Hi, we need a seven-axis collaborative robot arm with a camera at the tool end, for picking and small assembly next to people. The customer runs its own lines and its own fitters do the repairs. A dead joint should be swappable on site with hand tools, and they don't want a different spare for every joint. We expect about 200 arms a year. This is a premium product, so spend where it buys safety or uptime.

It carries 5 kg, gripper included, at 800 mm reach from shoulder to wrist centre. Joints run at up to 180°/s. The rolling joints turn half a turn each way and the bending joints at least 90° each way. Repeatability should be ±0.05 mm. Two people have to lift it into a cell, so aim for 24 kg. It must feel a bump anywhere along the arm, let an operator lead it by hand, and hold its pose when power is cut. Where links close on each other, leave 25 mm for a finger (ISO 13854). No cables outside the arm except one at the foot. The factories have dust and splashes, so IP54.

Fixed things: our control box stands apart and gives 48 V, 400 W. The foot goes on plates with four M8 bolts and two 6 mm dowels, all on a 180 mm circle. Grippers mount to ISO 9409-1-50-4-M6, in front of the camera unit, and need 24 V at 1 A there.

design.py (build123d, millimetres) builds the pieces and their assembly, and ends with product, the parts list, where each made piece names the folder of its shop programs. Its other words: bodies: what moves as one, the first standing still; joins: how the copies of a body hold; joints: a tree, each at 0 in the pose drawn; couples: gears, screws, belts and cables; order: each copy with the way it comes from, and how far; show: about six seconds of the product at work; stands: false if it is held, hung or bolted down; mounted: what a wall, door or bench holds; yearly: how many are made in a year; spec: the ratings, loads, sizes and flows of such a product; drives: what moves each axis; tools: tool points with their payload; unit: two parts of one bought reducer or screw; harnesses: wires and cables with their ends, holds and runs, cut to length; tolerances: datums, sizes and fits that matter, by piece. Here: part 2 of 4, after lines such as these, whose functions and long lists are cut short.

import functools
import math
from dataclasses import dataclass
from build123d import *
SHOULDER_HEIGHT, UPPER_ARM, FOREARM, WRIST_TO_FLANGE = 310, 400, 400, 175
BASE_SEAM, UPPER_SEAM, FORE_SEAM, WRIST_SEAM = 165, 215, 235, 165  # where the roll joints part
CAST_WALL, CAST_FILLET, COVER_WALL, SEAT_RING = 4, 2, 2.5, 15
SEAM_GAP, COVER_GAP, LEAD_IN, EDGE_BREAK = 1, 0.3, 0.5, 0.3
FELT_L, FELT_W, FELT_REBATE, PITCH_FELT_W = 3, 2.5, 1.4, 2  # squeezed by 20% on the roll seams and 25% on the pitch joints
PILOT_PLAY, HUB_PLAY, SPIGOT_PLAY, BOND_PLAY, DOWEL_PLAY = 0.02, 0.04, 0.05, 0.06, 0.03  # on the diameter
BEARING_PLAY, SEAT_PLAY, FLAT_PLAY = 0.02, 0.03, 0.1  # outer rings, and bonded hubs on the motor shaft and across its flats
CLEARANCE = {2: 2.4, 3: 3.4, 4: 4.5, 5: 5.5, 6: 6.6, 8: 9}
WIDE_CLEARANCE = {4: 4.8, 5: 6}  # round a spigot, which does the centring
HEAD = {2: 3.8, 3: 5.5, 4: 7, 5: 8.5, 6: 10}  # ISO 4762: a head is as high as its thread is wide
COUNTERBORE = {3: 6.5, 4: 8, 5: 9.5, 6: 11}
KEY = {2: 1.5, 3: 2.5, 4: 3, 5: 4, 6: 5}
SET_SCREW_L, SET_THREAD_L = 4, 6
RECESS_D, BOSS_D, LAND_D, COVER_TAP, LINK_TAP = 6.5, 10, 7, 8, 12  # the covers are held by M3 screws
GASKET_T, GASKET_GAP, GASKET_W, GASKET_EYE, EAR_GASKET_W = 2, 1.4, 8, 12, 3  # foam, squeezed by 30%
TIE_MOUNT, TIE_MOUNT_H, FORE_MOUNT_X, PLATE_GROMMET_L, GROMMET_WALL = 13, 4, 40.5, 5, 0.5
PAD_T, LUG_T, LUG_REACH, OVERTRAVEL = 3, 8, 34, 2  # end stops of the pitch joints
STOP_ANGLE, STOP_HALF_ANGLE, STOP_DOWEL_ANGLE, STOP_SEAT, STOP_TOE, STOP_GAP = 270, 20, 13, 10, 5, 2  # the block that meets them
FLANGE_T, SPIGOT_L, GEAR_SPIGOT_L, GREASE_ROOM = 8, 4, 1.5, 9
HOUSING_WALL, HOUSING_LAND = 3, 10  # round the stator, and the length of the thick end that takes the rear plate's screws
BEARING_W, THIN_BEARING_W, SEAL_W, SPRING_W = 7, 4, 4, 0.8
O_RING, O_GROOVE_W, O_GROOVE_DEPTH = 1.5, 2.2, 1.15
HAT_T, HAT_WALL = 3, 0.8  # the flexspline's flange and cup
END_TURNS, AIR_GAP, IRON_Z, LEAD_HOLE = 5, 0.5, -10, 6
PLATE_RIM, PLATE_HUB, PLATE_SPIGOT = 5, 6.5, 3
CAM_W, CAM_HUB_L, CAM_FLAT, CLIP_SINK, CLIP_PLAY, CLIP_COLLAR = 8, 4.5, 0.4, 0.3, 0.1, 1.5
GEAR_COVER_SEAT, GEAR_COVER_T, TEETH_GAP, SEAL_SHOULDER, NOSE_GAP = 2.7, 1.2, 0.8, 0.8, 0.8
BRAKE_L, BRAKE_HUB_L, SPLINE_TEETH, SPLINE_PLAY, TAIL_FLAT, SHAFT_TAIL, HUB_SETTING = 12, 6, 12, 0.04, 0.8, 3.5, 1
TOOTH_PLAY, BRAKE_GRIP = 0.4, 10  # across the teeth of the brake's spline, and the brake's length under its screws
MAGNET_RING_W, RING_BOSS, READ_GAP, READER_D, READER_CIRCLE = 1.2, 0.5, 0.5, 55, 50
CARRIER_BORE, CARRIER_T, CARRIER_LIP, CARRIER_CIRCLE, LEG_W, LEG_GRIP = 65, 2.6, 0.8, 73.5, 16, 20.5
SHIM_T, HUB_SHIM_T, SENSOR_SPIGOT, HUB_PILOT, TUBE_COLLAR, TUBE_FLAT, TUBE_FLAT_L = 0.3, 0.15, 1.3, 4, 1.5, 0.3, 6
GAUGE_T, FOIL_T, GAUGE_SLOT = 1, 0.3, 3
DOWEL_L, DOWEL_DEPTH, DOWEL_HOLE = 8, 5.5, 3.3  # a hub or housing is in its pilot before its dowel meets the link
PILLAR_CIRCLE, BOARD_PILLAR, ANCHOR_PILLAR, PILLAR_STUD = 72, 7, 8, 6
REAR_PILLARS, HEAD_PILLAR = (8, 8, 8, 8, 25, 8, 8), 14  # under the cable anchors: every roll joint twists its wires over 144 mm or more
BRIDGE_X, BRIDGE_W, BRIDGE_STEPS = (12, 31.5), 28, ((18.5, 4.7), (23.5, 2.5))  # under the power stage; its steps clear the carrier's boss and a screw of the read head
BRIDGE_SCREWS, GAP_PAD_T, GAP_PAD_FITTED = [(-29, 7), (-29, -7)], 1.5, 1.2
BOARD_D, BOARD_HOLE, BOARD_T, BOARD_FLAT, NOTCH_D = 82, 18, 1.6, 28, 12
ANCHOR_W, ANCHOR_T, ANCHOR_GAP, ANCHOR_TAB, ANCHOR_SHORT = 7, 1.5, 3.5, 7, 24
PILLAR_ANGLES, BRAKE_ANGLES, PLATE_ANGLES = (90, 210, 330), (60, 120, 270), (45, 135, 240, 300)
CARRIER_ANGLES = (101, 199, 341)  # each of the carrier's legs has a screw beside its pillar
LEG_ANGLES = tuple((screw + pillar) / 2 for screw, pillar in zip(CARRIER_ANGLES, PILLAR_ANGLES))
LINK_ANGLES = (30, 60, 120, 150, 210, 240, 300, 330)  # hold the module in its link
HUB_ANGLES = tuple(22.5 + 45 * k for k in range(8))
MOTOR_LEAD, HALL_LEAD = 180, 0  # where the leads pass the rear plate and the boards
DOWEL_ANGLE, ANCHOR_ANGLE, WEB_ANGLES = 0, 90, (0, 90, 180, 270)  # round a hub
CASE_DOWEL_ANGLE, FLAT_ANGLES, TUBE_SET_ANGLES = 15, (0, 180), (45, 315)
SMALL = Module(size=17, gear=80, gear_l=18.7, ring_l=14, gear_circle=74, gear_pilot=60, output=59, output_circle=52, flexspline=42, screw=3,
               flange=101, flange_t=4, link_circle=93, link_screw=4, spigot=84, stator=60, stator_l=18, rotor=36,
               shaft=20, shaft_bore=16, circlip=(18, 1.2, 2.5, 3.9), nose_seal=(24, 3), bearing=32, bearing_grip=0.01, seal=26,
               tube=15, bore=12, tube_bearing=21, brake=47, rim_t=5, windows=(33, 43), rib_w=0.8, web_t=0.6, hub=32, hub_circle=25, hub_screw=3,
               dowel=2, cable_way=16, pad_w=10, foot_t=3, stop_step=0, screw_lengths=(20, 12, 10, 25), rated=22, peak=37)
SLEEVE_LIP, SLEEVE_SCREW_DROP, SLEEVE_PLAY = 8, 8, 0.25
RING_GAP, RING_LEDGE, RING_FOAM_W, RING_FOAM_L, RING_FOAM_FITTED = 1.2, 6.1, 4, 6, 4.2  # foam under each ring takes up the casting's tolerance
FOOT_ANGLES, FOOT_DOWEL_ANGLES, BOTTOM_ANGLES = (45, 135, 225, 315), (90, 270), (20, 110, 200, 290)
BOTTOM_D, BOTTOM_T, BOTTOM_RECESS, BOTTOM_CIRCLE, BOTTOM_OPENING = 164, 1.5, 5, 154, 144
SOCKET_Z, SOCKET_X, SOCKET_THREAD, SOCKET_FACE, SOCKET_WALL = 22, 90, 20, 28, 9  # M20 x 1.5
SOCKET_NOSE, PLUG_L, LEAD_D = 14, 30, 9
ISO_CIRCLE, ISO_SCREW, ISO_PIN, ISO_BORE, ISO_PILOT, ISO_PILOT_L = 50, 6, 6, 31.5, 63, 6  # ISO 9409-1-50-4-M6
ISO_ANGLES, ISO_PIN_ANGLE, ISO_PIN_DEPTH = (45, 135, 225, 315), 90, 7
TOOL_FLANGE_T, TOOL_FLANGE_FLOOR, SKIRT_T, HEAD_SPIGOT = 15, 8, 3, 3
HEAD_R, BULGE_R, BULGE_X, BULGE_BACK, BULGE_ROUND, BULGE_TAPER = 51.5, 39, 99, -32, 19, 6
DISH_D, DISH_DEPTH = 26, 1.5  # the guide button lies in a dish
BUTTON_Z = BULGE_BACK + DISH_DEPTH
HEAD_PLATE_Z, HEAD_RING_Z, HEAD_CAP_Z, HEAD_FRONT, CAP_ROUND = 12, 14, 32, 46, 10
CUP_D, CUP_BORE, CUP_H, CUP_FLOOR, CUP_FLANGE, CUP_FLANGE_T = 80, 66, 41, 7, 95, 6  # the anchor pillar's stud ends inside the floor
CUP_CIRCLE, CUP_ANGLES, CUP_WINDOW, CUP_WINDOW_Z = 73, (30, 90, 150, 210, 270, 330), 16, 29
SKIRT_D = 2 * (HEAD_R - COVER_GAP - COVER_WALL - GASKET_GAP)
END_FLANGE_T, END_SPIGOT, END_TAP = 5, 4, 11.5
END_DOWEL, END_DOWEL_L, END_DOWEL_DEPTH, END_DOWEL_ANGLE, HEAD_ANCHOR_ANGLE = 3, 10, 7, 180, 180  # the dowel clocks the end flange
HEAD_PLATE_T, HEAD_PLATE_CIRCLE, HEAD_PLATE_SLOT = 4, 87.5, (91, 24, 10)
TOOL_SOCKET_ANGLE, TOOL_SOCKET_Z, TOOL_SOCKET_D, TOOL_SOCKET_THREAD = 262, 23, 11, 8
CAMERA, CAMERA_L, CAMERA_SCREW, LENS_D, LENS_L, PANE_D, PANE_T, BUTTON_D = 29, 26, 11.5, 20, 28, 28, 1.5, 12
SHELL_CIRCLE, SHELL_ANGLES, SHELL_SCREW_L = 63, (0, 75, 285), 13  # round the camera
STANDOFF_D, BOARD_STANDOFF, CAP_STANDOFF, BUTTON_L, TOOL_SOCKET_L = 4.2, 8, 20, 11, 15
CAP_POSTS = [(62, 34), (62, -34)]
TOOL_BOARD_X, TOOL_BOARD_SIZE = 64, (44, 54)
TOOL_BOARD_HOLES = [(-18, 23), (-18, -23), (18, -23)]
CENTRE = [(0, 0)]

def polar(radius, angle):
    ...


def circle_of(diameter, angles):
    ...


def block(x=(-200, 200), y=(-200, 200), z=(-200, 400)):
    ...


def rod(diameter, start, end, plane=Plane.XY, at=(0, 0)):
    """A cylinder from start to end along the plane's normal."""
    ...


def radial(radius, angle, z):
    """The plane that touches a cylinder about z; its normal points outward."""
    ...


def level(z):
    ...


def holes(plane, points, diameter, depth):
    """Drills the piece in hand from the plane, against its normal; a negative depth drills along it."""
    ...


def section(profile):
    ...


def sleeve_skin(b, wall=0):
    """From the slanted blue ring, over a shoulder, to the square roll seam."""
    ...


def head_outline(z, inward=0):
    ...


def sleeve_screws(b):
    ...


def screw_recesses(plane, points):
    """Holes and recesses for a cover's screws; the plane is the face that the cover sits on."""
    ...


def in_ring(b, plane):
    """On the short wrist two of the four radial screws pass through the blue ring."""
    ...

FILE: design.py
def make_sleeve(b):
    """Its screws alone set its height, from the machined neck."""
    planes, top = [p for p in sleeve_screws(b) if not in_ring(b, p)], level(b.seam - SEAM_GAP)
    with BuildPart() as sleeve:
        add(sleeve_skin(b))
        add(sleeve_skin(b, COVER_WALL).cut(rod(300, -COVER_WALL - FELT_REBATE, 5, top), *(rod(BOSS_D, SLEEVE_PLAY, 40, p) for p in planes)), mode=Mode.SUBTRACT)
        holes(top, CENTRE, 2 * (b.seam_r - SLEEVE_LIP), COVER_WALL + FELT_REBATE)
        holes(top, CENTRE, b.felt_d, FELT_REBATE)
        for plane in planes:
            screw_recesses(plane, CENTRE)
    return sleeve.part


def make_bottom_plate():
    with BuildPart() as plate:
        with BuildSketch():
            Circle(BOTTOM_D / 2 - COVER_GAP)
        extrude(amount=BOTTOM_T)
        holes(level(BOTTOM_T), circle_of(BOTTOM_CIRCLE, BOTTOM_ANGLES), CLEARANCE[3], BOTTOM_T)
    return plate.part


# ================================================================ made pieces of a joint module
def housing_profile(m):
    front, back, seat = FLANGE_T + GEAR_SPIGOT_L, -SPIGOT_L, BEARING_W - SPIGOT_L
    pilot, spigot = m.gear_pilot - PILOT_PLAY, m.spigot - SPIGOT_PLAY
    rim = [(m.gear, m.flange_t), (m.flange, m.flange_t, LEAD_IN)] * (m.flange > m.gear)
    return [(m.seal, front, LEAD_IN), (pilot, front, LEAD_IN), (pilot, FLANGE_T), (m.gear, FLANGE_T, LEAD_IN), *rim, (m.flange, 0, LEAD_IN), (spigot, 0),
            (spigot, back, LEAD_IN), (m.body, back), (m.body, m.rear_z, LEAD_IN), (m.stator, m.rear_z, LEAD_IN), (m.stator, IRON_Z), (m.stator - 2, IRON_Z),
            (m.stator - 2, back), (m.bearing + BEARING_PLAY, back, LEAD_IN), (m.bearing + BEARING_PLAY, seat), (m.bearing - 4, seat), (m.bearing - 4, seat + 1),
            (m.seal - 3, seat + 1), (m.seal - 3, front - SEAL_W), (m.seal, front - SEAL_W)]


def ring_groove(z, inner, outer, depth):
    revolve(section([(inner, z), (outer, z), (outer, z - depth), (inner, z - depth)]), Axis.Z, mode=Mode.SUBTRACT)


def make_module_housing(m):
    """Its front wall is the front bearing plate."""
    with BuildPart() as housing:
        revolve(section(housing_profile(m)), Axis.Z)
        ring_groove(FLANGE_T, m.o_ring + O_RING - O_GROOVE_W, m.o_ring + O_RING + O_GROOVE_W, O_GROOVE_DEPTH)
        ring_groove(FLANGE_T + GEAR_SPIGOT_L, *m.grease_room, GREASE_ROOM)
        ring_groove(-SPIGOT_L, m.stator + 2 * HOUSING_WALL, m.body + 1, -SPIGOT_L - m.rear_z - HOUSING_LAND)
        holes(level(FLANGE_T), [m.case_dowel], m.dowel, FLANGE_T)
        holes(level(FLANGE_T), circle_of(m.gear_circle, m.gear_angles), m.screw, m.gear_tap)
        holes(level(FLANGE_T), circle_of(m.link_circle, LINK_ANGLES), WIDE_CLEARANCE[m.link_screw], FLANGE_T)
        holes(level(m.rear_z), circle_of(m.plate_circle, PLATE_ANGLES), 3, -COVER_TAP)
    return housing.part


def rear_plate_profile(m):
    spigot, pilot, seat, floor = m.stator - PILOT_PLAY, CARRIER_BORE - PILOT_PLAY, m.bearing + BEARING_PLAY, PLATE_SPIGOT - BEARING_W - SPRING_W
    return [(seat, PLATE_SPIGOT, EDGE_BREAK), (spigot, PLATE_SPIGOT, LEAD_IN), (spigot, 0), (m.plate, 0, LEAD_IN), (m.plate, -PLATE_RIM, LEAD_IN), (pilot, -PLATE_RIM),
            (pilot, -PLATE_HUB, EDGE_BREAK), (m.bearing - 5, -PLATE_HUB), (m.bearing - 5, floor), (seat, floor)]


CARRIER_SCREWS = circle_of(CARRIER_CIRCLE, CARRIER_ANGLES)


def make_rear_plate(m):
    """Its spigot centres it in the stator's bore, and its hub centres the encoder carrier."""
    with BuildPart() as plate:
        revolve(section(rear_plate_profile(m)), Axis.Z)
        ring_groove(PLATE_SPIGOT, *m.winding_room, PLATE_SPIGOT)
        holes(level(0), circle_of(m.plate_circle, PLATE_ANGLES), CLEARANCE[3], PLATE_RIM)
        holes(level(0), CARRIER_SCREWS, 3, PLATE_RIM)
        if m.plate_circle - RECESS_D < CARRIER_BORE:
            holes(level(-PLATE_RIM), circle_of(m.plate_circle, PLATE_ANGLES), RECESS_D, PLATE_HUB)
        if abs(m.stator - CARRIER_CIRCLE) < 8:
            holes(level(0), CARRIER_SCREWS, LEAD_HOLE, -PLATE_SPIGOT)  # lets the tap through the spigot
        holes(level(0), circle_of(m.brake_circle, BRAKE_ANGLES), 3, PLATE_HUB)
        holes(level(0), circle_of(2 * m.lead_r, (MOTOR_LEAD, HALL_LEAD)), LEAD_HOLE, PLATE_HUB)
    return plate.part


def shaft_profile(m):
    nose, cam, land, journal, tail = m.nose - BOND_PLAY, m.cam_seat - SEAT_PLAY, m.shaft - BOND_PLAY, m.shaft + m.bearing_grip, m.shaft - SEAT_PLAY
    seat, collar, front, rear, neck = m.rotor_seat - BOND_PLAY, m.rotor_seat + 2, BEARING_W - SPIGOT_L, m.rear_bearing_z, m.groove_z + CLIP_COLLAR
    return [(m.shaft_bore, m.nose_z), (nose, m.nose_z, LEAD_IN), (nose, neck), (cam, neck), (cam, m.cam_hub_z), (land, m.cam_hub_z), (land, front + 1), (journal, front),
            (journal, -SPIGOT_L), (seat, -SPIGOT_L), (seat, IRON_Z + 3), (collar, IRON_Z + 3), (collar, IRON_Z + 1), (seat, IRON_Z + 1), (seat, rear + BEARING_W, EDGE_BREAK),
            (journal, rear + BEARING_W), (journal, rear), (tail, rear - 1), (tail, m.tail_z, EDGE_BREAK), (m.shaft_bore, m.tail_z)]


def beyond_flats(width, start, end, angles=FLAT_ANGLES):
    """What is cut away to leave flats at half this width from the axis."""
    return [Rot(0, 0, angle) * block(x=(width / 2, 100), z=(start, end)) for angle in angles]


def make_motor_shaft(m):
    """Hardened and ground, for the two lip seals. Two flats at the front drive the wave generator, two at the rear the brake's hub and the encoder hub."""
    with BuildPart() as shaft:
        revolve(section(shaft_profile(m)), Axis.Z)
        ring_groove(m.groove_z, m.circlip[0], m.shaft, m.groove_z - m.clip_z)  # DIN 471
        add(beyond_flats(m.cam_seat - 2 * CAM_FLAT, m.cam_hub_z, m.nose_z) + beyond_flats(m.shaft - 2 * TAIL_FLAT, m.tail_z, m.brake_z), mode=Mode.SUBTRACT)
    return shaft.part


def gear_cover_profile(m):
    rim, seal, top, shoulder = m.sensor_pilot - HUB_PLAY, m.nose_seal[0], m.cover_z + GEAR_COVER_T, m.cover_z + SEAL_SHOULDER
    return [(seal, m.nose_z, EDGE_BREAK), (seal + 3, m.nose_z, EDGE_BREAK), (seal + 3, top), (rim, top), (rim, m.cover_z), (m.cam_seat + 2, m.cover_z),
            (m.cam_seat + 2, shoulder), (seal, shoulder)]


def make_gear_cover(m):
    """Bonded into the circular spline under the sensor. With its lip seal on the shaft's nose it shuts the grease off from the gauges and from the shaft's bore."""
    with BuildPart() as cover:
        revolve(section(gear_cover_profile(m)), Axis.Z)
    return cover.part


def hub_set_screw(m):
    return radial(m.shaft / 2 - TAIL_FLAT, 0, m.tail_z + SHAFT_TAIL / 2)


def tube_set_screws(m):
    return [radial(m.tube_body / 2 - TUBE_FLAT, angle, m.face_z - TUBE_FLAT_L / 2) for angle in TUBE_SET_ANGLES]


def tube_profile(m):
    body, seat, collar, front = m.tube_body - PILOT_PLAY, m.tube - BEARING_PLAY, m.output_ring_z + TUBE_COLLAR, m.face_z - LEAD_IN
    return [(m.bore, front, LEAD_IN), (body, front, EDGE_BREAK), (body, collar), (m.tube + 2, collar), (m.tube + 2, m.output_ring_z), (seat, m.output_ring_z),
            (seat, m.end_z, EDGE_BREAK), (m.bore, m.end_z, LEAD_IN)]


def gauge_slot(m):
    return block((-m.hub / 2, 0), (-GAUGE_SLOT / 2, GAUGE_SLOT / 2), (m.rib_z, m.face_z))


def make_cable_tube(m):
    """It turns with the output, shields the wires from the motor shaft, and brings the output's angle to the encoder."""
    with BuildPart() as tube:
        revolve(section(tube_profile(m)), Axis.Z)
        add(beyond_flats(m.tube_body - 2 * TUBE_FLAT, m.face_z - TUBE_FLAT_L, m.face_z, TUBE_SET_ANGLES), mode=Mode.SUBTRACT)
        add(gauge_slot(m), mode=Mode.SUBTRACT)
    return tube.part


def encoder_hub_profile(m):
    front, seat, back, spigot = m.brake_z - BRAKE_HUB_L - HUB_SETTING, m.motor_ring_z + MAGNET_RING_W, m.motor_ring_z + 0.1, m.motor_ring[0] - PILOT_PLAY
    return [(m.shaft, front, EDGE_BREAK), (m.encoder_hub, front, LEAD_IN), (m.encoder_hub, seat), (spigot, seat), (spigot, back), (m.shaft, back)]


def make_encoder_hub(m):
    """It carries the motor's magnet ring. With the read head in place, it is slid against a feeler gauge in the read gap and locked on the shaft's flat."""
    with BuildPart() as hub:
        revolve(section(encoder_hub_profile(m)), Axis.Z)
        holes(hub_set_screw(m), CENTRE, 3, -SET_SCREW_L - 1)
    return hub.part


def carrier_profile(m):
    foot, back, room, seat = m.rear_z - PLATE_RIM, m.reader_z - CARRIER_T, m.output_ring + 2, m.tube_bearing + BEARING_PLAY
    floor = m.tube_bearing_z + THIN_BEARING_W
    return [(CARRIER_BORE, foot, EDGE_BREAK), (BOARD_D, foot, LEAD_IN), (BOARD_D, back, LEAD_IN), (room + 4, back), (room + 4, floor - 2), (m.tube_bearing + 4, floor - 2),
            (m.tube_bearing + 4, m.end_z, LEAD_IN), (m.tube_bearing - 2, m.end_z), (m.tube_bearing - 2, m.tube_bearing_z), (seat, m.tube_bearing_z),
            (seat, floor, EDGE_BREAK), (room, floor), (room, m.reader_z), (CARRIER_BORE, m.reader_z)]


def make_encoder_carrier(m):
    """It stands over the brake on three legs, and holds the cable tube's bearing and the read head on faces that are turned together."""
    back = level(m.reader_z - CARRIER_T)
    with BuildPart() as carrier:
        revolve(section(carrier_profile(m)), Axis.Z)
        with BuildSketch(level(m.reader_z)):
            Circle(BOARD_D / 2 + 1)
            with Locations(*(Rot(0, 0, angle) * Pos(CARRIER_CIRCLE / 2, 0) for angle in LEG_ANGLES)):
                Rectangle(LEG_W, LEG_W, mode=Mode.SUBTRACT)
        extrude(amount=m.rear_z - m.reader_z, mode=Mode.SUBTRACT)
        add(block(y=(-200, -BOARD_FLAT)), mode=Mode.SUBTRACT)
        holes(back, circle_of(BOARD_D, (MOTOR_LEAD, HALL_LEAD)), NOTCH_D, -CARRIER_T)
        holes(back, CARRIER_SCREWS, CLEARANCE[3], -2 * LEG_GRIP)
        holes(level(m.rear_z - PLATE_RIM - LEG_GRIP), CARRIER_SCREWS, HEAD[3] + 0.5, LEG_GRIP)
        holes(back, circle_of(PILLAR_CIRCLE, PILLAR_ANGLES), 3, -COVER_TAP)
        holes(back, circle_of(READER_CIRCLE, PILLAR_ANGLES), 2, -CARRIER_T)
        holes(back, BRIDGE_SCREWS, CLEARANCE[2], -CARRIER_T)
    return carrier.part


def make_heat_bridge():
    """It leads the heat of the transistors and shunts from the gap pad into the carrier, beside one of its legs: about 3 K a watt from board to housing."""
    (inner, outer), ((x1, z1), (x2, z2)), top = BRIDGE_X, BRIDGE_STEPS, BOARD_PILLAR - GAP_PAD_FITTED
    with BuildPart() as bridge:
        with BuildSketch(Plane.XZ):
            Polygon((inner, z1), (x1, z1), (x1, z2), (x2, z2), (x2, 0), (outer, 0), (outer, top), (inner, top), align=None)
        extrude(amount=BRIDGE_W / 2, both=True)
        holes(level(top), [(-x, y) for x, y in BRIDGE_SCREWS], 2, top)
    return bridge.part


def sensor_profile(m):
    hub, pilot, back = m.hub - HUB_PLAY, m.sensor_pilot - PILOT_PLAY, m.sensor_z - SENSOR_SPIGOT
    relief, root = m.hub_circle + m.hub_screw + 1, m.nose_z + NOSE_GAP
    return [(m.tube_body, m.face_z), (hub, m.face_z, EDGE_BREAK), (hub, m.rib_z), (m.output_circle, m.rib_z), (m.output_circle, m.rim_z), (m.output, m.rim_z, LEAD_IN),
            (m.output, m.sensor_z, LEAD_IN), (pilot, m.sensor_z), (pilot, back, EDGE_BREAK), (relief, back), (relief, root), (m.tube_body, root, LEAD_IN)]


def sensor_slots(m):
    """Radius and width of the windows, and the angles between which the two windows of a quarter run."""
    radius, width = sum(m.windows) / 4, (m.windows[1] - m.windows[0]) / 2
    rib = 2 * math.degrees(math.asin((m.rib_w + width) / 2 / radius))
    return radius, width, ((rib, 45 - rib / 2), (45 + rib / 2, 90 - rib))


def make_torque_sensor(m):
    """Twelve deep, thin ribs bear the tilting moment and yield to torque. Four shear webs in their neutral plane strain by 0.045% at rated torque."""
    radius, width, slots = sensor_slots(m)
    through, webs = m.face_z - m.sensor_z + SENSOR_SPIGOT, circle_of(2 * radius, WEB_ANGLES)
    with BuildPart() as sensor:
        revolve(section(sensor_profile(m)), Axis.Z)
        with BuildSketch(level(m.rib_z)), PolarLocations(0, len(WEB_ANGLES)):
            for start, end in slots:
                SlotArc(Edge.make_circle(radius, start_angle=start, end_angle=end), width)
        extrude(amount=-through, mode=Mode.SUBTRACT)
        holes(level(m.web_z), webs, width, -through)
        holes(level(m.web_z - m.web_t), webs, width, through)
        holes(level(m.rim_z), circle_of(m.output_circle, HUB_ANGLES), COUNTERBORE[m.screw], -m.screw)
        holes(level(m.rim_z), circle_of(m.output_circle, HUB_ANGLES), CLEARANCE[m.screw], m.rim_t)
        holes(level(m.face_z), circle_of(m.hub_circle, HUB_ANGLES), m.hub_screw, through)
        holes(level(m.face_z), [polar(m.hub_circle / 2, DOWEL_ANGLE)], m.dowel, DOWEL_DEPTH + 1)
        add(gauge_slot(m), mode=Mode.SUBTRACT)
        for plane in tube_set_screws(m):
            holes(plane.offset(SET_THREAD_L), CENTRE, 3, SET_THREAD_L + 1)
            holes(plane.offset(SET_THREAD_L), CENTRE, CLEARANCE[3], -m.hub / 2)
    return sensor.part


def stop_block_sizes(m):
    """Inner radius, outer radius, height, the width of the slot for the middle screw's head, and half the angle over the feet."""
    toe = math.degrees(STOP_TOE / m.stop_r)
    return m.stop_r - m.pad_w / 2, m.stop_r + m.pad_w / 2, m.wall_z - STOP_GAP - m.ring_z, HEAD[m.screw] + 1.5, m.foot_angles[1] - STOP_ANGLE + toe


def stop_dowels(m):
    return circle_of(m.gear_circle, (STOP_ANGLE - STOP_DOWEL_ANGLE, STOP_ANGLE + STOP_DOWEL_ANGLE))


def make_stop_block(m):
    """Two dowels and three screws hold it on the reducer's fixed ring. The ear's pads pass over its feet and meet its radial faces."""
    inner, outer, height, slot, span = stop_block_sizes(m)
    with BuildPart() as stop:
        for half, reach, top in ((span, outer, m.foot_t), (STOP_HALF_ANGLE, outer, STOP_SEAT), (STOP_HALF_ANGLE, outer - m.stop_step, height)):
            revolve(Rot(0, 0, STOP_ANGLE - half) * section([(2 * inner, 0), (2 * reach, 0), (2 * reach, top), (2 * inner, top)]), Axis.Z, 2 * half)
        add(block(x=(-slot / 2, slot / 2), z=(STOP_SEAT, height)), mode=Mode.SUBTRACT)
        holes(level(0), circle_of(m.gear_circle, (STOP_ANGLE, *m.foot_angles)), CLEARANCE[m.screw], -height)
        holes(level(0), stop_dowels(m), m.dowel, -height)
    return stop.part


def make_cable_anchor(reach):
    """An arm from a pillar to the joint's axis; the wires are tied to its tab."""
    with BuildPart() as anchor:
        with BuildSketch(Plane.XZ) as side:
            inner, end = ANCHOR_GAP + ANCHOR_T, reach + 4
            Polygon((ANCHOR_GAP, -ANCHOR_TAB), (inner, -ANCHOR_TAB), (inner, 0), (end, 0), (end, ANCHOR_T), (ANCHOR_GAP, ANCHOR_T), align=None)
            fillet(side.vertices().sort_by_distance((inner, 0))[0], ANCHOR_T)
            fillet(side.vertices().sort_by_distance((ANCHOR_GAP, ANCHOR_T))[0], 2 * ANCHOR_T)
        extrude(amount=ANCHOR_W / 2, both=True)
        holes(level(ANCHOR_T), [(reach, 0)], CLEARANCE[3], ANCHOR_T)
    return anchor.part


# ================================================================ tool flange and camera head
def iso_pattern(z, depth):
    """Threads and pin hole of ISO 9409-1-50-4-M6."""
    holes(level(z), circle_of(ISO_CIRCLE, ISO_ANGLES), ISO_SCREW, depth)
    holes(level(z), [polar(ISO_CIRCLE / 2, ISO_PIN_ANGLE)], ISO_PIN, ISO_PIN_DEPTH + 1)


def tool_flange_profile():
    skirt, floor = WRIST_SEAM - WRIST_TO_FLANGE, TOOL_FLANGE_FLOOR - TOOL_FLANGE_T
    return [(ISO_BORE, 0, LEAD_IN), (ISO_PILOT, 0, LEAD_IN), (ISO_PILOT, skirt + SKIRT_T), (SKIRT_D, skirt + SKIRT_T, LEAD_IN), (SKIRT_D, skirt), (ISO_PILOT, skirt),
            (ISO_PILOT, -TOOL_FLANGE_T, LEAD_IN), (SMALL.hub, -TOOL_FLANGE_T, LEAD_IN), (SMALL.hub, HUB_PILOT - TOOL_FLANGE_T), (SMALL.cable_way, HUB_PILOT - TOOL_FLANGE_T),
            (SMALL.cable_way, floor, LEAD_IN), (ISO_BORE, floor)]


def make_tool_flange():
    m = SMALL
    with BuildPart() as flange:
        revolve(section(tool_flange_profile()), Axis.Z)
        iso_pattern(0, TOOL_FLANGE_T)
        holes(level(0), circle_of(m.hub_circle, HUB_ANGLES), CLEARANCE[m.hub_screw], TOOL_FLANGE_T)
        holes(level(0), [polar(m.hub_circle / 2, DOWEL_ANGLE)], m.dowel + DOWEL_PLAY, TOOL_FLANGE_T)
    return flange.part


def head_body_profile():
    spigot, flange = ISO_BORE - HUB_PLAY, HEAD_PLATE_Z - CUP_FLANGE_T
    return [(CUP_BORE, CUP_H, LEAD_IN), (CUP_D, CUP_H, LEAD_IN), (CUP_D, HEAD_PLATE_Z), (CUP_FLANGE, HEAD_PLATE_Z, LEAD_IN), (CUP_FLANGE, flange, LEAD_IN), (CUP_D, flange),
            (CUP_D, 0, LEAD_IN), (spigot, 0), (spigot, -HEAD_SPIGOT, LEAD_IN), (CUP_WINDOW, -HEAD_SPIGOT, LEAD_IN), (CUP_WINDOW, CUP_FLOOR, LEAD_IN), (CUP_BORE, CUP_FLOOR)]


END_DOWEL_AT = polar(CUP_CIRCLE / 2, END_DOWEL_ANGLE)
TOOL_SOCKET_FACE = radial(CUP_D / 2 - 1, TOOL_SOCKET_ANGLE, TOOL_SOCKET_Z)


def make_head_body():
    with BuildPart() as body:
        revolve(section(head_body_profile()), Axis.Z)
        floor = level(CUP_FLOOR)
        holes(floor, circle_of(ISO_CIRCLE, ISO_ANGLES), CLEARANCE[ISO_SCREW], CUP_FLOOR)
        holes(floor, [polar(ISO_CIRCLE / 2, ISO_PIN_ANGLE)], ISO_PIN + DOWEL_PLAY, CUP_FLOOR)
        holes(floor, [polar(ANCHOR_SHORT, HEAD_ANCHOR_ANGLE)], 3, CUP_FLOOR)
        holes(level(CUP_H), [END_DOWEL_AT], END_DOWEL, END_DOWEL_DEPTH + 1)
        holes(level(CUP_H), circle_of(CUP_CIRCLE, CUP_ANGLES), 3, COVER_TAP)
        holes(level(HEAD_PLATE_Z), circle_of(HEAD_PLATE_CIRCLE, ISO_ANGLES), 3, CUP_FLANGE_T)
        holes(radial(CUP_D / 2, 0, CUP_WINDOW_Z), CENTRE, CUP_WINDOW, 10)
        holes(TOOL_SOCKET_FACE, CENTRE, TOOL_SOCKET_D + 1, -2)
        holes(TOOL_SOCKET_FACE, CENTRE, TOOL_SOCKET_THREAD, 8)
    return body.part


def end_flange_profile():
    face, spigot = END_FLANGE_T + ISO_PILOT_L, CUP_BORE - HUB_PLAY
    return [(ISO_BORE, face, LEAD_IN), (ISO_PILOT, face, LEAD_IN), (ISO_PILOT, END_FLANGE_T), (CUP_D, END_FLANGE_T, LEAD_IN), (CUP_D, 0, LEAD_IN), (spigot, 0),
            (spigot, -END_SPIGOT, LEAD_IN), (0, -END_SPIGOT), (0, END_FLANGE_T), (ISO_BORE, END_FLANGE_T)]


def make_end_flange():
    """It repeats the tool flange at the front of the camera head. Its threads are blind, so that they let nothing in."""
    with BuildPart() as flange:
        revolve(section(end_flange_profile()), Axis.Z)
        iso_pattern(END_FLANGE_T + ISO_PILOT_L, END_TAP)
        holes(level(END_FLANGE_T), circle_of(CUP_CIRCLE, CUP_ANGLES), CLEARANCE[3], END_FLANGE_T)
        holes(level(END_FLANGE_T), circle_of(CUP_CIRCLE, CUP_ANGLES), RECESS_D + 2, 3)
        holes(level(END_FLANGE_T), [END_DOWEL_AT], END_DOWEL + DOWEL_PLAY, END_FLANGE_T)
    return flange.part


SHELL_SCREWS = [(BULGE_X + x, y) for x, y in circle_of(SHELL_CIRCLE, SHELL_ANGLES)]
CAMERA_SCREWS = [(BULGE_X + CAMERA_SCREW, side * CAMERA_SCREW) for side in (1, -1)]

TOOL_BOARD_POSTS = [(TOOL_BOARD_X + x, y) for x, y in TOOL_BOARD_HOLES]


def make_head_plate():
    top = level(HEAD_PLATE_T)
    with BuildPart() as plate:
        extrude(head_outline(0, COVER_WALL + COVER_GAP), HEAD_PLATE_T)
        holes(top, CENTRE, CUP_D + COVER_GAP, HEAD_PLATE_T)
        holes(top, [(BULGE_X, 0)], LENS_D + 1, HEAD_PLATE_T)
        holes(top, [HEAD_PLATE_SLOT[:2]], HEAD_PLATE_SLOT[2], HEAD_PLATE_T)
        holes(top, circle_of(HEAD_PLATE_CIRCLE, ISO_ANGLES) + CAMERA_SCREWS + SHELL_SCREWS, CLEARANCE[3], HEAD_PLATE_T)
        holes(top, TOOL_BOARD_POSTS + CAP_POSTS, STANDOFF_D, HEAD_PLATE_T)
    return plate.part


def head_back(wall):
    """Collar, bulge and the flat between them, or the room inside."""
    with BuildPart() as back:
        with BuildSketch(level(HEAD_RING_Z)), Locations((BULGE_X, 0)):
            Circle(BULGE_R - wall - 0.5)
        extrude(amount=BULGE_BACK + wall - HEAD_RING_Z, taper=BULGE_TAPER)
        fillet(back.edges().sort_by(Axis.Z)[0], BULGE_ROUND - wall)
        holes(level(BUTTON_Z + wall), [(BULGE_X, 0)], DISH_D + 2 * wall, DISH_DEPTH)
        add(rod(2 * (HEAD_R - COVER_GAP - wall), WRIST_SEAM - WRIST_TO_FLANGE, HEAD_RING_Z))
        extrude(head_outline(HEAD_RING_Z, wall), HEAD_PLATE_Z - COVER_WALL + wall - HEAD_RING_Z)
    return back.part


def make_head_shell():
    bosses = [rod(BOSS_D + 2, BULGE_BACK, HEAD_PLATE_Z, at=p) for p in SHELL_SCREWS]
    with BuildPart() as shell:
        add(head_back(0))
        add(head_back(COVER_WALL).cut(*(boss & block(z=(0, 50)) for boss in bosses)), mode=Mode.SUBTRACT)
        holes(level(HEAD_PLATE_Z), SHELL_SCREWS, 2.3, SHELL_SCREW_L - HEAD_PLATE_T + 1)
        holes(level(BUTTON_Z), [(BULGE_X, 0)], BUTTON_D + COVER_GAP, -COVER_WALL)
    return shell.part


def make_head_ring():
    """It is clamped between shell and cap, whose lip centres it."""
    with BuildPart() as ring:
        extrude(head_outline(HEAD_RING_Z, -0.5), HEAD_CAP_Z - HEAD_RING_Z)
        chamfer(ring.edges().group_by(Axis.Z)[0] + ring.edges().group_by(Axis.Z)[-1], LEAD_IN)
        extrude(head_outline(HEAD_RING_Z, COVER_WALL), HEAD_CAP_Z - HEAD_RING_Z, mode=Mode.SUBTRACT)
        holes(TOOL_SOCKET_FACE, CENTRE, TOOL_SOCKET_D + 0.6, -20)
    return ring.part


def make_head_cap():
    post_top = HEAD_PLATE_Z + CAP_STANDOFF
    with BuildPart(mode=Mode.PRIVATE) as room:
        extrude(head_outline(HEAD_CAP_Z - 3, COVER_WALL + 2), HEAD_FRONT - COVER_WALL - HEAD_CAP_Z + 3)
        fillet(room.edges().group_by(Axis.Z)[-1], CAP_ROUND - 4)
    with BuildPart() as cap:
        extrude(head_outline(HEAD_CAP_Z), HEAD_FRONT - HEAD_CAP_Z)
        fillet(cap.edges().group_by(Axis.Z)[-1], CAP_ROUND)
        extrude(head_outline(HEAD_CAP_Z, COVER_WALL + 0.2), -2.5)
        add(room.part.cut(*(rod(BOSS_D, post_top, HEAD_FRONT, at=p) for p in CAP_POSTS)), mode=Mode.SUBTRACT)
        add(rod(CUP_D + 2 * (GASKET_GAP + COVER_WALL), CUP_H - SKIRT_T - 1, HEAD_FRONT - 2))  # a collar over the foam strip
        holes(level(HEAD_FRONT), CENTRE, CUP_D + 2 * GASKET_GAP, CAP_ROUND)
        holes(level(HEAD_FRONT), [(BULGE_X, 0)], LENS_D + 2, COVER_WALL)
        holes(level(HEAD_FRONT), [(BULGE_X, 0)], PANE_D + COVER_GAP, PANE_T)
        screw_recesses(level(post_top), CAP_POSTS)
    return cap.part


# ================================================================ boards
def make_drive_board():
    """A flat clears the wrist, and two notches pass the leads."""
    with BuildPart() as board:
        with BuildSketch() as outline:
            Circle(BOARD_D / 2)
            with Locations((0, -BOARD_FLAT)):
                Rectangle(BOARD_D, BOARD_D, align=(Align.CENTER, Align.MAX), mode=Mode.SUBTRACT)
            with Locations(*circle_of(BOARD_D, (MOTOR_LEAD, HALL_LEAD))):
                Circle(NOTCH_D / 2, mode=Mode.SUBTRACT)
            Circle(BOARD_HOLE / 2, mode=Mode.SUBTRACT)
        extrude(outline.sketch, BOARD_T)
        holes(level(BOARD_T), circle_of(PILLAR_CIRCLE, PILLAR_ANGLES), 3.2, BOARD_T)
    return board.part


def make_tool_board():
    with BuildPart() as board:
        with BuildSketch():
            RectangleRounded(*TOOL_BOARD_SIZE, 3)
        extrude(amount=BOARD_T)
        holes(level(BOARD_T), TOOL_BOARD_HOLES, 3.2, BOARD_T)
    return board.part


# ================================================================ bought parts
def make_bush(inner, outer, length):
    """Any plain ring: a seal, shim, spacer or magnet ring."""
    with BuildPart() as bush:
        revolve(section([(inner, 0), (outer, 0), (outer, length), (inner, length)]), Axis.Z)
    return bush.part


def ball_track(inner, outer, width, play):
    land, ball = inner + 0.32 * (outer - inner) + play, 0.2 * (outer - inner)
    return [(land, 0), (land, width / 2 - ball), (land + 2 * ball, width / 2), (land, width / 2 + ball), (land, width)]


def make_inner_ring(inner, outer, width):
    with BuildPart() as ring:
        revolve(section([(inner, 0), *ball_track(inner, outer, width, 0), (inner, width)]), Axis.Z)
    return ring.part


def make_outer_ring(inner, outer, width):
    with BuildPart() as ring:
        revolve(section([(outer, 0), *ball_track(inner, outer, width, 0.06), (outer, width)]), Axis.Z)
    return ring.part


def make_rotor(m):
    return make_bush(m.rotor_seat, m.rotor, m.iron_l + 2)


def make_wave_spring(m):
    return make_bush(m.bearing - 5, m.bearing - 0.4, SPRING_W)


def make_shaft_seal(m):
    return make_bush(m.shaft - BOND_PLAY, m.seal, SEAL_W)


def make_nose_seal(m):
    return make_bush(m.nose - BOND_PLAY, *m.nose_seal)


def make_circlip(m):
    groove, thickness, back, lug = m.circlip
    eyes = [(side * (lug / 2 + 0.6), (groove + lug) / 2 - 0.3) for side in (1, -1)]
    with BuildPart() as clip:
        with BuildSketch():
            with Locations((0, -back / 4)):
                Circle(groove / 2 + 0.75 * back)
            with Locations(*eyes):
                Circle(lug / 2)
                Circle(1, mode=Mode.SUBTRACT)
            Circle(groove / 2, mode=Mode.SUBTRACT)
            Rectangle(2, groove, align=(Align.CENTER, Align.MIN), mode=Mode.SUBTRACT)
        extrude(amount=thickness)
    return clip.part


def make_gap_pad():
    with BuildPart() as pad, Locations((BRIDGE_X[0], 0)):
        Box(BRIDGE_X[1] - BRIDGE_X[0], BRIDGE_W, GAP_PAD_T, align=(Align.MIN, Align.CENTER, Align.MIN))
    return pad.part


def make_pitch_seal(e):
    return make_bush(e.mouth - 2 * PITCH_FELT_W, e.mouth, FELT_L)


def make_roll_seal(diameter):
    return make_bush(diameter - 2 * FELT_W, diameter, FELT_L)


def make_foam_strip(diameter):
    return make_bush(diameter, diameter + 2 * GASKET_T, SKIRT_T)


def make_ring_foam(b):
    outside = 2 * b.ring_r - 7
    return make_bush(outside - 2 * RING_FOAM_W, outside, RING_FOAM_FITTED)


def make_hub_shim(m):
    with BuildPart() as shim:
        add(make_bush(m.cable_way + 1, m.hub - 1, HUB_SHIM_T))
        holes(level(HUB_SHIM_T), circle_of(m.hub_circle, HUB_ANGLES), CLEARANCE[m.hub_screw], HUB_SHIM_T)
        holes(level(HUB_SHIM_T), [polar(m.hub_circle / 2, DOWEL_ANGLE)], m.dowel + COVER_GAP, HUB_SHIM_T)
    return shim.part


def make_friction_shim(m):
    with BuildPart() as shim:
        add(make_bush(m.sensor_pilot + COVER_GAP, m.output, SHIM_T))
        holes(level(SHIM_T), circle_of(m.output_circle, HUB_ANGLES), CLEARANCE[m.screw], SHIM_T)
    return shim.part


def make_strain_gauge_bridge(m):
    """A ring board round the hub, clear of the ribs: flexible fingers lead down to the gauges on the webs, and a tail into the cable tube."""
    radius, width, _ = sensor_slots(m)
    under, finger = m.rib_z + FOIL_T, m.windows[0] / 2 + LEAD_IN
    with BuildPart() as bridge:
        revolve(section([(m.hub, under), (m.windows[1], under), (m.windows[1], under + GAUGE_T), (m.hub, under + GAUGE_T)]), Axis.Z)
        add(block((-radius, -m.bore / 2), (FOIL_T - GAUGE_SLOT / 2, GAUGE_SLOT / 2 - FOIL_T), (under, under + GAUGE_T)))
        with PolarLocations(0, len(WEB_ANGLES)):
            add([block((finger, finger + FOIL_T), (-1, 1), (m.web_z, under)), rod(width - 0.4, m.web_z, m.web_z + FOIL_T, at=(radius, 0))])
    return bridge.part


def make_motor_encoder_ring(m):
    return make_bush(*m.motor_ring, MAGNET_RING_W)


def make_output_encoder_ring(m):
    """Its boss bears on the inner ring of the tube's bearing."""
    with BuildPart() as ring:
        add([rod(m.output_ring, 0, -MAGNET_RING_W), rod(m.tube + 1.8, 0, -MAGNET_RING_W - RING_BOSS)])
        holes(level(0), CENTRE, m.tube, MAGNET_RING_W + RING_BOSS)
    return ring.part


def make_encoder_board(m):
    with BuildPart() as board:
        add(make_bush(m.tube + 3, READER_D, BOARD_T))
        holes(level(BOARD_T), circle_of(READER_CIRCLE, PILLAR_ANGLES), CLEARANCE[2], BOARD_T)
    return board.part


def make_stop_pad(m):
    with BuildPart() as pad:
        Box(m.pad_l, m.pad_w, PAD_T, align=(Align.CENTER, Align.CENTER, Align.MIN))
    return pad.part


def make_set_screw():
    with BuildPart() as screw:
        revolve(section([(0, 0), (3, 0, EDGE_BREAK), (3, -SET_SCREW_L, LEAD_IN), (0, -SET_SCREW_L)]), Axis.Z)
        with BuildSketch():
            RegularPolygon(0.75, 6, major_radius=False)
        extrude(amount=-2, mode=Mode.SUBTRACT)
    return screw.part


def make_screw(size, length):
    with BuildPart() as screw:
        revolve(section([(0, size), (HEAD[size], size), (HEAD[size], 0), (size, 0), (size, -length, 0.12 * size), (0, -length)]), Axis.Z)
        with BuildSketch(level(size)):
            RegularPolygon(KEY[size] / 2, 6, major_radius=False)
        extrude(amount=-0.55 * size, mode=Mode.SUBTRACT)
    return screw.part


def make_tapping_screw():
    with BuildPart() as screw:
        revolve(section([(0, 2.2), (5.6, 2.2, 1), (5.6, 0), (2.9, 0), (2.9, -SHELL_SCREW_L, 1), (0, -SHELL_SCREW_L)]), Axis.Z)
    return screw.part


def make_pin(diameter, length):
    with BuildPart() as pin:
        revolve(section([(0, 0), (diameter, 0, 0.3), (diameter, length, 0.3), (0, length)]), Axis.Z)
    return pin.part


def make_pillar(length):
    with BuildPart() as pillar:
        with BuildSketch():
            RegularPolygon(2.5, 6, major_radius=False)
        extrude(amount=length)
        add(rod(3, -PILLAR_STUD, 0))
        holes(level(length), CENTRE, 3, PILLAR_STUD)
    return pillar.part


def make_standoff(length):
    return make_bush(3, STANDOFF_D, length)


def make_o_ring(m):
    with BuildPart() as ring:
        Torus((m.o_ring + O_RING) / 2, O_RING / 2)
    return ring.part


def raceway(m, play):
    z, half = (FLANGE_T + HAT_T + m.ring_z) / 2, m.size / 8
    return [(m.output + play, z - half), (m.output + play + 2 * half, z), (m.output + play, z + half)]


def gear_holes(m):
    angles = m.gear_angles + (LINK_ANGLES if m.gear_circle == m.link_circle else ())
    holes(level(m.ring_z), circle_of(m.gear_circle, angles), CLEARANCE[m.screw], m.ring_l)


def make_flexspline(m):
    top, inside = FLANGE_T + HAT_T, m.flexspline - 2 * HAT_WALL
    with BuildPart() as hat:
        revolve(section([(m.gear_pilot, FLANGE_T), (m.gear, FLANGE_T), (m.gear, top), (m.flexspline, top), (m.flexspline, m.teeth_z), (inside, m.teeth_z),
                         (inside, top - HAT_WALL), (m.gear_pilot, top - HAT_WALL)]), Axis.Z)
        gear_holes(m)
    return hat.part


def make_roller_ring(m):
    foot, inside = FLANGE_T + HAT_T, m.output + 0.06
    with BuildPart() as ring:
        revolve(section([(m.gear, foot), (inside, foot), *raceway(m, 0.06), (inside, m.ring_z), (m.gear, m.ring_z, LEAD_IN)]), Axis.Z)
        gear_holes(m)
        holes(level(m.ring_z), stop_dowels(m), m.dowel + 2 * PILOT_PLAY, DOWEL_L / 2 + 1)
    return ring.part


def make_circular_spline(m):
    """It is the crossed roller bearing's inner ring as well."""
    foot, teeth, recess = FLANGE_T + HAT_T + 0.6, m.flexspline + 0.2, m.cover_z
    with BuildPart() as ring:
        revolve(section([(teeth + 4, foot), (m.output, foot), *raceway(m, 0), (m.output, m.gear_z), (m.sensor_pilot, m.gear_z), (m.sensor_pilot, recess),
                         (teeth, recess), (teeth, m.cam_z), (teeth + 4, m.cam_z)]), Axis.Z)
        holes(level(m.gear_z), circle_of(m.output_circle, HUB_ANGLES), m.screw, 2 * m.screw + 1)
    return ring.part


def flatted_bore(diameter, flat, start, end):
    add(rod(diameter, start, end).cut(*beyond_flats(diameter - 2 * flat + FLAT_PLAY, start, end)), mode=Mode.SUBTRACT)


def make_wave_generator(m):
    """It enters the flexspline from the toothed end, and is bonded on the shaft's flats between a shoulder and a circlip."""
    outside = m.flexspline - 2 * HAT_WALL - 0.2
    with BuildPart() as cam:
        add([rod(outside, m.cam_z, m.teeth_z), rod(m.cam_seat + 8, m.cam_hub_z, m.cam_z)])
        ring_groove(m.teeth_z, outside * 0.8, outside * 0.94, 2)
        holes(level(m.clip_z), CENTRE, m.cam_seat + 11, -CAM_W)
        flatted_bore(m.cam_seat, CAM_FLAT, m.cam_hub_z, m.teeth_z)
    return cam.part


def make_stator(m):
    inside, iron, back = m.rotor + 2 * AIR_GAP, m.stator - BOND_PLAY, IRON_Z - m.iron_l
    with BuildPart() as stator:
        revolve(section([(inside, IRON_Z), (iron, IRON_Z), (iron, back), (inside, back)]), Axis.Z)
        revolve(section([(inside + 2, IRON_Z + END_TURNS), (m.stator - 4, IRON_Z + END_TURNS, 1), (m.stator - 4, back - END_TURNS, 1), (inside + 2, back - END_TURNS)]), Axis.Z)
    return stator.part


def make_brake(m):
    inside, room = m.encoder_hub + 1.5, m.brake_circle - 5
    with BuildPart() as brake:
        revolve(section([(inside, m.brake_z), (m.brake, m.brake_z), (m.brake, m.brake_end_z, LEAD_IN), (inside, m.brake_end_z), (inside, m.brake_z - 4.2),
                         (room, m.brake_z - 4.2), (room, m.brake_z - 1.4), (inside, m.brake_z - 1.4)]), Axis.Z)
        holes(level(m.brake_z), circle_of(m.brake_circle, BRAKE_ANGLES), CLEARANCE[3], BRAKE_L)
        holes(level(m.brake_z - BRAKE_GRIP), circle_of(m.brake_circle, BRAKE_ANGLES), BOSS_D, BRAKE_L)
        holes(level(m.brake_z), circle_of(2 * m.lead_r, (MOTOR_LEAD, HALL_LEAD)), LEAD_HOLE + 2, BRAKE_L)
    return brake.part


def brake_spline(m, play=0, tooth_play=0):
    with BuildSketch(level(m.brake_z), mode=Mode.PRIVATE) as outline:
        Circle((m.shaft + 4 + play) / 2)
        with PolarLocations(m.shaft / 2 + 2, SPLINE_TEETH):
            Rectangle(3 + tooth_play, 3 + tooth_play)
    return outline.sketch


def make_brake_hub(m):
    """It is bonded on the shaft's flats, against their ends."""
    with BuildPart() as hub:
        extrude(brake_spline(m), -BRAKE_HUB_L)
        flatted_bore(m.shaft, TAIL_FLAT, m.tail_z, m.brake_z)
    return hub.part


def make_brake_disc(m):
    """It floats on the hub's spline, with its whole width engaged for 1.7 mm each way, so that both of the brake's faces clamp it.
    The spline's root centres it; tips and flanks stand 0.2 clear, which is 0.02 degrees at the joint."""
    with BuildPart() as disc:
        add(rod(m.brake_circle - 6.5, m.brake_z - 1.7, m.brake_z - 3.9))
        extrude(brake_spline(m, SPLINE_PLAY, TOOTH_PLAY), -BRAKE_HUB_L, mode=Mode.SUBTRACT)
    return disc.part


def make_grommet(hole, length):
    return make_bush(hole - 2 * GROMMET_WALL, hole + 0.1, length)


def make_button_nut():
    with BuildPart() as nut:
        with BuildSketch():
            RegularPolygon(BUTTON_D / 2 + 1, 6, major_radius=False)
            Circle(BUTTON_D / 2, mode=Mode.SUBTRACT)
        extrude(amount=2)
    return nut.part


def make_tie_mount():
    with BuildPart() as mount:
        Box(TIE_MOUNT, TIE_MOUNT, 1.5, align=(Align.CENTER, Align.CENTER, Align.MIN))
        Box(5, 7, TIE_MOUNT_H, align=(Align.CENTER, Align.CENTER, Align.MIN))
        add(block(y=(-1.6, 1.6), z=(1.5, TIE_MOUNT_H - 1.2)), mode=Mode.SUBTRACT)
    return mount.part


def make_camera():
    with BuildPart() as camera:
        Box(CAMERA, CAMERA, CAMERA_L, align=(Align.CENTER, Align.CENTER, Align.MAX))
        add(rod(LENS_D, 0, LENS_L))
        holes(level(LENS_L), CENTRE, LENS_D - 4, 2)
        holes(level(0), [(x - BULGE_X, y) for x, y in CAMERA_SCREWS], 3, PILLAR_STUD)
    return camera.part


def make_fitting(*steps):
    """A round socket, plug or button from steps of (diameter, from z, to z)."""
    with BuildPart() as fitting:
        for step in steps:
            add(rod(*step))
    return fitting.part


def make_base_socket():
    """Six power contacts (ground, three rails and two earths) stand round the four of the Ethernet link."""
    with BuildPart() as socket:
        add(make_fitting((SOCKET_THREAD, -SOCKET_WALL, 0), (SOCKET_FACE - 3, 0, 3), (SOCKET_NOSE, 3, 12)))
        holes(level(12), circle_of(9.5, range(0, 360, 60)), 2, 8)
        holes(level(12), circle_of(3.5, ISO_ANGLES), 0.8, 8)
    return socket.part


def make_base_plug():
    with BuildPart() as plug:
        revolve(section([(SOCKET_NOSE, 3), (SOCKET_NOSE + 4, 3, LEAD_IN), (SOCKET_NOSE + 4, 16), (LEAD_D + 1, PLUG_L), (0, PLUG_L), (0, 12), (SOCKET_NOSE, 12)]), Axis.Z)
    return plug.part


# ================================================================ where each copy stands, what holds it, and when it goes in
LINKS = ("base", "shoulder", "upper arm", "elbow", "forearm", "wrist", "hand", "head")
PLACES, BODIES, JOINS = {}, {name: [] for name in LINKS}, []
FLIP = Rot(180, 0, 0)
ANCHOR_PILLARS = {ANCHOR_PILLAR: "Anchor pillar", HEAD_PILLAR: "Head anchor pillar", max(REAR_PILLARS): "Long anchor pillar"}


def put(piece, body, place):
    """Enters a copy and gives its name."""
    PLACES.setdefault(piece, []).append(place)
    name = f"{piece}-{len(PLACES[piece])}"
    BODIES.setdefault(body, []).append(name)
    return name


def put_at(piece, body, frame, points, z, turn=Location()):
    return [put(piece, body, frame * Pos(*p, z) * turn) for p in points]


def screws(size, length, *where):
    return put_at(f"Screw M{size}x{length}, thread lock", *where)


def join(copy, host, how):
    JOINS.append([copy, host, how])
    return copy


def copies(piece, shape):
    return [place * shape for place in PLACES[piece]]


def point(frame, *at):
    return [round(v, 4) for v in (frame * Pos(*at)).position]


def way(frame, *direction):
    return [round(v, 7) for v in (frame * Pos(*direction)).position - frame.position]


def step(names, frame, travel):
    """The copies come in along the frame's z: from above if the travel is positive, else from below."""
    return {"put": [names] if isinstance(names, str) else names, "from": way(frame, 0, 0, math.copysign(1, travel)), "travel": abs(travel)}
